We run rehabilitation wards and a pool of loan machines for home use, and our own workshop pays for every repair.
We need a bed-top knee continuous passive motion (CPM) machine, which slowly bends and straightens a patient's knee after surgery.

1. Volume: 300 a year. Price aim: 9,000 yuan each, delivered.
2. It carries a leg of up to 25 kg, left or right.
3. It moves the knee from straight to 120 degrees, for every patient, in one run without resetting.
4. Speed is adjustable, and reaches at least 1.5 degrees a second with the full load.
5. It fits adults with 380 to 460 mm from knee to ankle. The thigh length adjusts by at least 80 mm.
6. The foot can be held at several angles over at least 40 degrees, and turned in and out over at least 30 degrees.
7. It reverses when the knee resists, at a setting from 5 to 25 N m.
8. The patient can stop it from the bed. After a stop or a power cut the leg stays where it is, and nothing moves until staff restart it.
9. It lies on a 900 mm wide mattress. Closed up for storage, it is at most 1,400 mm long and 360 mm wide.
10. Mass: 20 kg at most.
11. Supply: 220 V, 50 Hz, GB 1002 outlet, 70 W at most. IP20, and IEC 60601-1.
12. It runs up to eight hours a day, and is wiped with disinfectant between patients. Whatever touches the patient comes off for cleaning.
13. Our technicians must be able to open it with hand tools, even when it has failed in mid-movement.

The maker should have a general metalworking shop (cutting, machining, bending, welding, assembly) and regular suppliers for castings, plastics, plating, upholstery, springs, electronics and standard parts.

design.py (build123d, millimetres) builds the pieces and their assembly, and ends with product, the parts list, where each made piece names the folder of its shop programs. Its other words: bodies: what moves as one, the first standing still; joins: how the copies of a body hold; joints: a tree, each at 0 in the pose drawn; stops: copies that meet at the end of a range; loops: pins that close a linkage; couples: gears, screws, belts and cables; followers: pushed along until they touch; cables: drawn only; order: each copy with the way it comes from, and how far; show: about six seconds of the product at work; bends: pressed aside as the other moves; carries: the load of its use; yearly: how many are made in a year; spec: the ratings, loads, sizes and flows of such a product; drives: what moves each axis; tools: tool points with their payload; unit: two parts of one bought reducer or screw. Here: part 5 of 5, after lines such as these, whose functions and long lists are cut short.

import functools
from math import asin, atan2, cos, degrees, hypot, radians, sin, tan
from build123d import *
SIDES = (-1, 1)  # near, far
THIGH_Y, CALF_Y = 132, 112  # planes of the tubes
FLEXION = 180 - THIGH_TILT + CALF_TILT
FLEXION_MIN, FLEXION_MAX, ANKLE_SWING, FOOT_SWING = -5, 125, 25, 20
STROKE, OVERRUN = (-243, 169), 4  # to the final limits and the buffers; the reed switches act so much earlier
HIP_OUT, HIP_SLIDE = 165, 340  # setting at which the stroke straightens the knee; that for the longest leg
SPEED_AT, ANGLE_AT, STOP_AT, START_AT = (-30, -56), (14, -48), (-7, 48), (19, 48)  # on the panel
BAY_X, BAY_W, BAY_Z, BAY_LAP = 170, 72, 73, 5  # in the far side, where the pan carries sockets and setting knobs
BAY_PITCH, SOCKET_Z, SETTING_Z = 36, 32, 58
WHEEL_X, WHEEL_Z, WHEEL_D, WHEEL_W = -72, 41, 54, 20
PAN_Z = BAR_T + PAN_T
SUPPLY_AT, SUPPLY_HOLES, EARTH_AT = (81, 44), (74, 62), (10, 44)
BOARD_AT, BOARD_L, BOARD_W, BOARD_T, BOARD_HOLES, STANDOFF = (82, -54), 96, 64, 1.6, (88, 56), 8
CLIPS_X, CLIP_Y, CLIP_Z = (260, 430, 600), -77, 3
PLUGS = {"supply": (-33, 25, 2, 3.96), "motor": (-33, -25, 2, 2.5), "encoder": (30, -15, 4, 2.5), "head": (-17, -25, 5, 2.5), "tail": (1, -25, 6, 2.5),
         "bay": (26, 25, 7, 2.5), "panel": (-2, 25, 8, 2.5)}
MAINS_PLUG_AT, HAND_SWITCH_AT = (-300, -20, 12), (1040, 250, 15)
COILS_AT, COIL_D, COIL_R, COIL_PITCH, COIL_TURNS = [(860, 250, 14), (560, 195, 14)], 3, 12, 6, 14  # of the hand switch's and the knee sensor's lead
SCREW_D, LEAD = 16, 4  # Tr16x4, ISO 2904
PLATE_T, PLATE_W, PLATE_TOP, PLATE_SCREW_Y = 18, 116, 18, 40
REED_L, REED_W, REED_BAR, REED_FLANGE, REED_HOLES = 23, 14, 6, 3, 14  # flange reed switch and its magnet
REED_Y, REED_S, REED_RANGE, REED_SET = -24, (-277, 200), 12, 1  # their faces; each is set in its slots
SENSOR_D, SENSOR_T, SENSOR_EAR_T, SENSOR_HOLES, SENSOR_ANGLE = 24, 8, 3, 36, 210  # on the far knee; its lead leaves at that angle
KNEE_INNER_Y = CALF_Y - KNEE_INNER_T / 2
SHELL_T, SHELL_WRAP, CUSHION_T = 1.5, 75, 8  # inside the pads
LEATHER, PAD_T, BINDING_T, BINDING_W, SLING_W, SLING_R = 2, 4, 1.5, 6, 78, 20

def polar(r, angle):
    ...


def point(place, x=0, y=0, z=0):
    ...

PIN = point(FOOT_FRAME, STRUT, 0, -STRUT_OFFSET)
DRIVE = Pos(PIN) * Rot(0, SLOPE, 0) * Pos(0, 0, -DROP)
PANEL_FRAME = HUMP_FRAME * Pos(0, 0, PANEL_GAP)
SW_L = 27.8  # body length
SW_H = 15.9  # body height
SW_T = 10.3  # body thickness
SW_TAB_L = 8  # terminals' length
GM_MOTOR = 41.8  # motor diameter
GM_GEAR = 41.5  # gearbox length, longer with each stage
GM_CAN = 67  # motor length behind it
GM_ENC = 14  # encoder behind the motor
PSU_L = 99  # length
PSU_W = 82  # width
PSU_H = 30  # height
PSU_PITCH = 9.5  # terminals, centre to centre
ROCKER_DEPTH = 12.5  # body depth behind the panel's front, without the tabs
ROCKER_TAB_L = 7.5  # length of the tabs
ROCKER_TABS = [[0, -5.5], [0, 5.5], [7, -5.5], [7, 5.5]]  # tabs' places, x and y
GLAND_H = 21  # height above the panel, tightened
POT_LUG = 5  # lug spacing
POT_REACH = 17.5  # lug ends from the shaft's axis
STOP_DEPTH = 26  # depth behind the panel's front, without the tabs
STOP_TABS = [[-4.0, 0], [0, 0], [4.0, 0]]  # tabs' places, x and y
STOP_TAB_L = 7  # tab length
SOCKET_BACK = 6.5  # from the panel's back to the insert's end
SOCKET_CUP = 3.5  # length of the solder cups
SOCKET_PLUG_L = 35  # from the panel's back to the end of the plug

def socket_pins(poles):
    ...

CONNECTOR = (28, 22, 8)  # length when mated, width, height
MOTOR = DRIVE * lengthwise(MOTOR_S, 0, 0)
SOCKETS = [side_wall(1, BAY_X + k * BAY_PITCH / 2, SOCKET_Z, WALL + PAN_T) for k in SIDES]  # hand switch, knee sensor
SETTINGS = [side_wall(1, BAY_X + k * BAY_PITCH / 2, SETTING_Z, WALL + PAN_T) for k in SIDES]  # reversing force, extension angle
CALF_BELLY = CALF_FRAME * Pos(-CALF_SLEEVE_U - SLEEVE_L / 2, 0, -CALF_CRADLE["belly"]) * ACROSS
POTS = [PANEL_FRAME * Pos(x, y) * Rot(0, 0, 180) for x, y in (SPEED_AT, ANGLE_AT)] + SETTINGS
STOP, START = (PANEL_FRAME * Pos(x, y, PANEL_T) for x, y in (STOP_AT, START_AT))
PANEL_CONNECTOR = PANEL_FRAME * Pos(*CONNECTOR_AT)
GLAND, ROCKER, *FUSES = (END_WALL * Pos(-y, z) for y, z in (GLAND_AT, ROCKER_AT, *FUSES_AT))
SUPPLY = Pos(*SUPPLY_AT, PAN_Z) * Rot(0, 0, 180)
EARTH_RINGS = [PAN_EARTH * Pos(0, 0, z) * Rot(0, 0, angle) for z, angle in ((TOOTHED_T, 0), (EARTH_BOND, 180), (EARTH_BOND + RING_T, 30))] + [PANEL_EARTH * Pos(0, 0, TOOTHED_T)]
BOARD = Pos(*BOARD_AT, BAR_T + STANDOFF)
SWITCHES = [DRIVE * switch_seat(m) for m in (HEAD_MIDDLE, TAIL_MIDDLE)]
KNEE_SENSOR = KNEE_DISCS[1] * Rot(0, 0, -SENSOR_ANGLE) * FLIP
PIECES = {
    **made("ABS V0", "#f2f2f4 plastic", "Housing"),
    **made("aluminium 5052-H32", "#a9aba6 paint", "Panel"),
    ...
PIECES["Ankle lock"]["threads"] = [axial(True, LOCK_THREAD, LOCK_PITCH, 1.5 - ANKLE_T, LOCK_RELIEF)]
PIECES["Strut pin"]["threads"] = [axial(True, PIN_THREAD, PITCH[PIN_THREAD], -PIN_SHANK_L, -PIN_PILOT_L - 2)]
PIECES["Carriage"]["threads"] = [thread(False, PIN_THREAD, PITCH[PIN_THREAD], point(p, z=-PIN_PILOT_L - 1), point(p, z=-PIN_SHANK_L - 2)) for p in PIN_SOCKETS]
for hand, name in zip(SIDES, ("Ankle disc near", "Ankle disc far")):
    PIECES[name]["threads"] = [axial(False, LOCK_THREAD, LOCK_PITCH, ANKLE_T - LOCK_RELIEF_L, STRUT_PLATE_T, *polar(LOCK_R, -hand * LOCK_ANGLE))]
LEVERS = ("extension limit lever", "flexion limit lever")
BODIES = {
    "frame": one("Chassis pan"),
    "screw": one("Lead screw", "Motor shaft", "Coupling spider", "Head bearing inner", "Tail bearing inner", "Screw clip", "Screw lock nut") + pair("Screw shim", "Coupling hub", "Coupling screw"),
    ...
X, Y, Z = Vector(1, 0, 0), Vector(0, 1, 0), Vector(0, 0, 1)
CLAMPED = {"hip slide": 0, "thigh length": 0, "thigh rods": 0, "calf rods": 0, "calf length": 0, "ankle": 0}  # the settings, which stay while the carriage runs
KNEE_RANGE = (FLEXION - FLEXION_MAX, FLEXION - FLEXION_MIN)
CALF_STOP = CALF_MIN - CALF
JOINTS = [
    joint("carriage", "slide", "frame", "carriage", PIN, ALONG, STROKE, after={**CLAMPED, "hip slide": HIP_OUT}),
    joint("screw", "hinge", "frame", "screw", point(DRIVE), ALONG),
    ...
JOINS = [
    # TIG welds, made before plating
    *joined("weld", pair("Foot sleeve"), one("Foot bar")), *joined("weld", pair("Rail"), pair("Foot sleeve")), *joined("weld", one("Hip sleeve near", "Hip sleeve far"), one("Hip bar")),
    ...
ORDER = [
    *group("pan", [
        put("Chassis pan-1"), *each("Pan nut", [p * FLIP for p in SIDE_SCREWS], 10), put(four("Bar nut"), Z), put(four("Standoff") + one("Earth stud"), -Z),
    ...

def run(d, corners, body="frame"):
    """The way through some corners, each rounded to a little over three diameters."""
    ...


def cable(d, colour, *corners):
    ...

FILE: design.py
def coiled(n, *end):
    """From a plug in the side, over the rail and along the bed, through a coil, and on by the runs of its end."""
    x, y, z = COILS_AT[n]
    plug = [point(SOCKETS[n], z=SOCKET_PLUG_L + out) for out in (0, 22)]
    start = run(COIL_D, [*plug, (plug[1].X + 50, y - 30, z - COIL_R), (x - 20, y - 30, z - COIL_R), (x - 2, y - 8, z - COIL_R)])
    turns = [(k / 4, *polar(1, 90 * k - 90)) for k in range(1, 4 * COIL_TURNS + 2)]
    coil = [["frame", [x + COIL_PITCH * turn, y + COIL_R * c, z + COIL_R * s], list(Vector(COIL_PITCH / radians(360), -COIL_R * s, COIL_R * c).normalized())] for turn, c, s in turns]
    return {"d": COIL_D, "finish": "black rubber", "through": start + coil + [spot for part in end for spot in part]}


def into(plug, pole=None, high=28):
    """The way down into a pole of one of the board's plugs, or into its middle."""
    x, y, poles, pitch = PLUGS[plug]
    x += 0 if pole is None else (pole - (poles - 1) / 2) * pitch
    return [point(BOARD, x, y, z) for z in (high, BOARD_T)]


def terminal(k, out):
    """The way into a terminal of the supply: live, neutral, earth, minus, plus."""
    return [point(SUPPLY, PSU_L / 2 + x, 3 - PSU_W / 2 + (k + 0.5) * PSU_PITCH, PSU_H - 12) for x in (out, -5)]


def rocker_tab(k, out):
    return [point(ROCKER * Rot(0, 0, 90), *ROCKER_TABS[k], -ROCKER_DEPTH - ROCKER_TAB_L - z) for z in (out, 0)]


def switch_tab(n, pole, height):
    """From the common (0) or the normally closed tab (1) of a final limit to a height behind it."""
    tip, mid = SW_L / 2 + SW_TAB_L, SW_T / 2
    spots = [(tip, 4.5, mid), (tip + 5.5, 4.5, mid), (tip + 5.5, -15, mid)] if pole else [(-9, 2 - SW_H / 2 - SW_TAB_L, mid)]
    return [point(SWITCHES[n], *spot) for spot in spots + [(*spots[-1][:2], height)]]


def reed_wire(n, pole, y):
    """From the end of a reed switch out to y."""
    s = REED_S[n] + SIDES[n] * (REED_BAR / 2 + 1.8 * (0.5 - pole))
    return [point(DRIVE, s, across, PLATE_TOP + REED_BAR / 2) for across in (REED_Y - REED_L / 2, y)]


def head_lead(final, pole):
    lane = 2 * final + pole
    wire = reed_wire(0, pole, -44 - 3 * pole)
    start = switch_tab(0, pole, 16 + 2 * lane) if final else [*wire, wire[-1] + Z * (13 + 2 * pole)]
    return [*start, (150, -62 + 3 * pole, 100 + 3 * lane), *into("head", pole if final else 3 + pole, 64 - 6 * pole)]


def tail_lead(final, pole):
    lane = 2 * final + pole
    above, y, low = into("tail", pole if final else 4 + pole, 21 + 3.5 * lane), CLIP_Y + 1.7 * (lane - 1.5), PAN_Z + CLIP_Z
    tab, wire = switch_tab(1, pole, -4 - 2 * lane), reed_wire(1, pole, y)
    start = [*tab, (tab[-1].X, y, tab[-1].Z), (CLIPS_X[-1] + 80, y, low)] if final else [*wire, (wire[-1].X, y, low)]
    along = [(CLIPS_X[0] - 30, low), (CLIPS_X[0] - 110, above[0].Z), (above[0].X + 12, above[0].Z)]
    return [*start, *[(x, y, z) for x, z in along], *above]


def pot_lug(place, pole, inward):
    """From a potentiometer's lug, and so far behind the sheet."""
    return [point(place, (1 - pole) * POT_LUG, -POT_REACH - y, -z) for y, z in ((0, 3.55), (5.5, 3.55), (5.5, inward))]


def lug_link(places, pole):
    """From an end lug of one potentiometer to the same lug of the next."""
    first, second = ([point(place, (1 - pole) * POT_LUG, -POT_REACH - y, -z) for y, z in ((0, 3.55), (8 + pole, 6 - pole))] for place in places)
    return first + second[::-1]


def panel_pole(pole):
    """The way into a pole of the panel's connector."""
    x, y, z = -CONNECTOR[0] / 2, (pole - 3.5) * 2.5, -CONNECTOR[2] / 2
    return [point(PANEL_CONNECTOR, *spot) for spot in ((x - 8, y, -17 - pole), (x - 8, y, z), (x, y, z))]


def button_lead(place, tab, pole):
    foot = [point(place, *STOP_TABS[tab], -STOP_DEPTH - STOP_TAB_L - z) for z in (0, 8)]
    return [*foot, point(PANEL_FRAME, STOP_AT[0] - 12, STOP_AT[1] - 14, -36), *panel_pole(pole)]


def bay_lead(lane, start, pole):
    """From the side, between supply and head plate and under the coupling, to the board."""
    x = BAY_X - BAY_PITCH + 1.6 * lane
    return [*start, (x, 56, SUPPLY_TOP + 4), (x, -12 - lane, SUPPLY_TOP + 4), *into("bay", pole, 32 - pole)]


def socket_cup(n, poles, k):
    return [point(SOCKETS[n], *socket_pins(poles)[k], -SOCKET_BACK - SOCKET_CUP - z) for z in (0, 8)]


def motor_lead(side, plug):
    socket, above = [point(MOTOR, 3.5 * side, -GM_MOTOR * 0.2, -GM_GEAR - GM_CAN - GM_ENC - z) for z in (3, 15.3 + 1.8 * side)], into(plug, None, 46 + 4 * side)
    return [*socket, (socket[1].X, -34 - 2 * side, socket[1].Z - 4 + 2 * side), (22, -58 + 5 * side, above[0].Z), *above]


CORD_END, (_, CORD_Y, CORD_Z) = point(GLAND, z=-12), point(GLAND)
FUSE_TABS = [[point(p, 0, k * 2.75, -30) for k in (1, -1)] for p in FUSES]
EARTH_WAYS = [[point(p, 0, y, 2.2) for y in (26, 17)] for p in EARTH_RINGS]
SUPPLY_TOP = PAN_Z + PSU_H
POT_WIRES = ("orange", "white", "black")
PANEL_LUGS = [(0, 0, 0), (0, 1, 1), (0, 2, 3), (1, 1, 2)]  # potentiometer, lug, pole of the plug
BAY_LUGS = [(0, 0, 2), (0, 1, 4), (0, 2, 6), (1, 1, 5)]
BAY_WIRES = [("red", socket_cup(0, 2, k), k) for k in (0, 1)] + [(POT_WIRES[1], socket_cup(1, 4, 1), 3)] + [
    (POT_WIRES[k], pot_lug(SETTINGS[n], k, 17), pole) for n, k, pole in BAY_LUGS]
PANEL_LEAD = [point(PANEL_CONNECTOR, CONNECTOR[0] / 2 + x, 0, -CONNECTOR[2] / 2) for x in (0, 8)]
SENSOR_LEAD = [point(KNEE_SENSOR, x, 0, z) for x, z in ((2 * SENSOR_D, KNEE_INNER_Y - THIGH_Y - 46), (2 * SENSOR_D, SENSOR_T / 2), (SENSOR_D, SENSOR_T / 2))]
COIL_ENDS = [Vector(x + COIL_PITCH * (COIL_TURNS + 0.5), y, z) for x, y, z in COILS_AT]
KNEE_FOOT = Vector(SENSOR_LEAD[0].X, COILS_AT[1][1] - 6, COIL_D)  # the lead hangs from the knee and trails on the bed, where its coil gives and takes

# Rails: 220 V from the cord, through a T 1 A fuse in each lead and the two-pole switch, to the supply; earth under a nut of its own on the pan's stud, and on to supply and panel.
#   24 V 2.7 A from the supply to the board, behind a 3 A fuse; 5 V 0.1 A from the board's 78M05.
# Motor: DRV8871 bridge, limited to 2.1 A, with a shunt in its lead, by a cable of 2 x 0.34 mm2. Encoder: 5 V and two inputs, by a cable of 4 x 0.14 mm2.
# Stop: the patient's hand switch and the panel's stop button, normally closed, hold a relay that feeds the bridge; a press, a pulled plug or a power cut drops it,
#   and only the start button brings it back. 24 V behind 0.1 A; wires of 0.25 mm2, the panel's in one cable of 8.
# Final limits: normally closed, in the motor's lead, each with a diode that lets it back away; wires of 0.34 mm2. Reed switches at the stroke's ends: normally closed, one input each.
# Knee sensor: 5 V and an analogue input, by a coiled lead of 3 x 0.14 mm2. The stroke reverses at the knee angles of the angle and extension knobs, whatever the lengths are set to.
# Speed, angle, force and extension potentiometers: 5 V and an analogue input each; wires of 0.25 mm2.
#   5 V and ground are looped from solder lug to solder lug, and on to the knee socket, so each crimp contact takes one wire.
CABLES = [
    cable(6.8, "black", MAINS_PLUG_AT, Vector(MAINS_PLUG_AT) + X * 25, (-215, -20, 60), (-135, -15, 58), (WHEEL_X - 5, CORD_Y - 20, 60), point(GLAND, z=GLAND_H + 12), CORD_END),
    cable(2, "brown", CORD_END - Z, (FUSE_TABS[0][0].X, CORD_Y, CORD_Z - 1), FUSE_TABS[0][0] + Y * 16, FUSE_TABS[0][0]),
    cable(2, "brown", FUSE_TABS[0][1], *rocker_tab(1, 10)),
    cable(2, "blue", CORD_END - Y + Z, (FUSE_TABS[1][0].X, CORD_Y - 1, FUSE_TABS[1][0].Z), FUSE_TABS[1][0]),
    cable(2, "blue", FUSE_TABS[1][1], FUSE_TABS[1][1] + X * 12, rocker_tab(0, 22)[0] + Z * 15, *rocker_tab(0, 22)),
    cable(2, "green", CORD_END + Y - Z, (EARTH_AT[0] + 3, CORD_Y + 1, CORD_Z - 1), (EARTH_AT[0] + 1, CORD_Y + 10, 40), EARTH_WAYS[0][0] + Z * 16, *EARTH_WAYS[0]),
    cable(2, "green", *EARTH_WAYS[1][::-1], EARTH_WAYS[1][0] + Vector(14, 0, 5), terminal(2, 8)[0] - Z * 5 - Y * 14, *terminal(2, 8)),
    cable(2, "green", *EARTH_WAYS[2][::-1], EARTH_WAYS[2][0] + Z * 62, (118, 68, 76), (118, 30, 104), EARTH_WAYS[3][0] + X * 6, EARTH_WAYS[3][1]),
    cable(2, "brown", *rocker_tab(3, 8.5)[::-1], (21.5, 22, 45), terminal(0, 14)[0] + Z * 18, *terminal(0, 14)),
    cable(2, "blue", *rocker_tab(2, 11)[::-1], (23, 10, 42), (26, 30, 43), terminal(1, 9)[0] + Z * 16, *terminal(1, 9)),
    *[cable(2, colour, *terminal(4 - pole, 4 + 3 * pole)[::-1], (27.5 - 3 * pole, -14 - 3 * pole, 24), (28 - 3 * pole, -28 - 3 * pole, 38 + 3 * pole), *into("supply", pole, 25 + 3 * pole))
      for pole, colour in enumerate(("red", "black"))],
    *[cable(3, "grey", *motor_lead(side, plug)) for side, plug in zip(SIDES, ("motor", "encoder"))],
    *[cable(1.5, colour, *lead(final, pole)) for lead in (head_lead, tail_lead) for final, colour in enumerate(("yellow", "red")) for pole in (0, 1)],
    *[cable(1.3, POT_WIRES[k], *pot_lug(POTS[n], k, 18), *panel_pole(pole)) for n, k, pole in PANEL_LUGS],
    *[cable(1.3, POT_WIRES[k], *lug_link(places, k)) for places in (POTS[:2], SETTINGS) for k in (0, 2)],
    *[cable(1.3, POT_WIRES[k], *pot_lug(SETTINGS[1], k, 14), *socket_cup(1, 4, k)[::-1]) for k in (0, 2)],
    *[cable(1.3, "red", *button_lead(place, tab, 4 + n)) for n, (place, tab) in enumerate(((STOP, 0), (STOP, 1), (START, 0), (START, 2)))],
    cable(4, "grey", *PANEL_LEAD, (128, -10, 112), (128, -42, 104), (44, -42, 100), (44, -34, 62), *into("panel", None, 44)),
    *[cable(1.3, colour, *bay_lead(lane, start, pole)) for lane, (colour, start, pole) in enumerate(BAY_WIRES)],
    coiled(0, run(COIL_D, [COIL_ENDS[0] + Vector(12, 0, COIL_R), COIL_ENDS[0] + Vector(40, 0, COIL_R), Vector(HAND_SWITCH_AT) - X * 40, HAND_SWITCH_AT])),
    coiled(1, run(COIL_D, [COIL_ENDS[1] + Vector(12, -6, COIL_R), COIL_ENDS[1] + Vector(50, -6, -COIL_R), KNEE_FOOT, KNEE_FOOT + Z * 40]), run(COIL_D, SENSOR_LEAD, "calf rods")),
]

product = {
    "name": "Knee continuous passive motion machine",
    "yearly": 300,
    "pieces": PIECES,
    "bodies": BODIES,
    "joins": JOINS,
    "joints": JOINTS,
    # The slots' length gives a stroke of 108 degrees from straight at the shortest thigh, and of 93 at the longest; with the hip pushed in it works on to 120
    "loops": [{"between": ["ankle tubes", "carriage"], "at": list(PIN), "axis": list(Y)}],
    "couples": [{"follows": "screw", "drive": "carriage", "ratio": -360 / LEAD, "between": ["Lead screw-1", "Lead nut-1"], "unit": True}],
    "followers": [{"joint": lever, "between": [f"Switch lever-{n + 1}", "Striker-1"], "toward": -1} for n, lever in enumerate(LEVERS)],
    "stops": [{"joint": "knee", "at": at, "between": ["Stop pin-1", "Knee cone near-1"]} for at in KNEE_RANGE]
    + [{"joint": "ankle", "at": k * ANKLE_SWING, "between": ["Ankle pin-1", "Ankle quadrant-1"]} for k in SIDES]
    + [{"joint": "carriage", "at": at, "between": ["Carriage-1", f"{end} buffer-1"]} for at, end in zip(STROKE, ("Head", "Tail"))]
    + [{"joint": "foot swivel", "at": k * FOOT_SWING, "between": ["Foot knob-1", "Foot yoke-1"]} for k in SIDES]
    + [{"joint": "calf length", "at": CALF_STOP, "between": ["Calf rod-1", "Calf stop-1"]}],
    "bends": [[f"Slot lip-{n}", f"Strut pin-{(n + 1) // 2}"] for n in (1, 2, 3, 4)],
    # The Tr16x4 screw locks itself. At 35 % efficiency 520 N take 0.95 N m and 1.85 A, at 160 rpm; the driver's limit gives 560 to 660 N.
    # The controller reads the current, and the linkage's lever from knee sensor and encoder. It reverses when the knee's torque rises
    # by the force knob's 5 to 25 N m over what the limb's weight took at that angle, so only a straight, heavy leg is given the full force
    "drives": [{"joint": "carriage", "by": ["Gearbox-1", "Motor shaft-1"], "rated": 520, "peak": 610, "speed": 10.5}],
    "tools": [{"on": "Calf shell-1", "at": list(point(CALF_BELLY, z=PAD_T + SHELL_T)), "payload_kg": 25}],
    "cables": CABLES,
    "order": ORDER,
    "show": [{"move": {**CLAMPED, "hip slide": hip, "carriage": at}, "seconds": seconds}
             for hip, at, seconds in ((HIP_OUT, 0, 0.8), (HIP_OUT, STROKE[0] + OVERRUN, 1.5), (HIP_OUT, STROKE[1] - OVERRUN, 2.5), (0, 48, 1), (0, 0, 0.6))],
    "carries": [{"on": ["Calf shell-1", "Thigh shell-1"], "newtons": 245}],
    "spec": {"grams": 16800, "volts": 220, "watts": 70, "ip": 20,
             "work": [{"drive": "carriage", "by": "motor", "out": "knee", "travel": FLEXION, "newtons": 20000, "rated": 520}],
             "loads": [{"joint": "carriage", "newtons": 520}]},
}
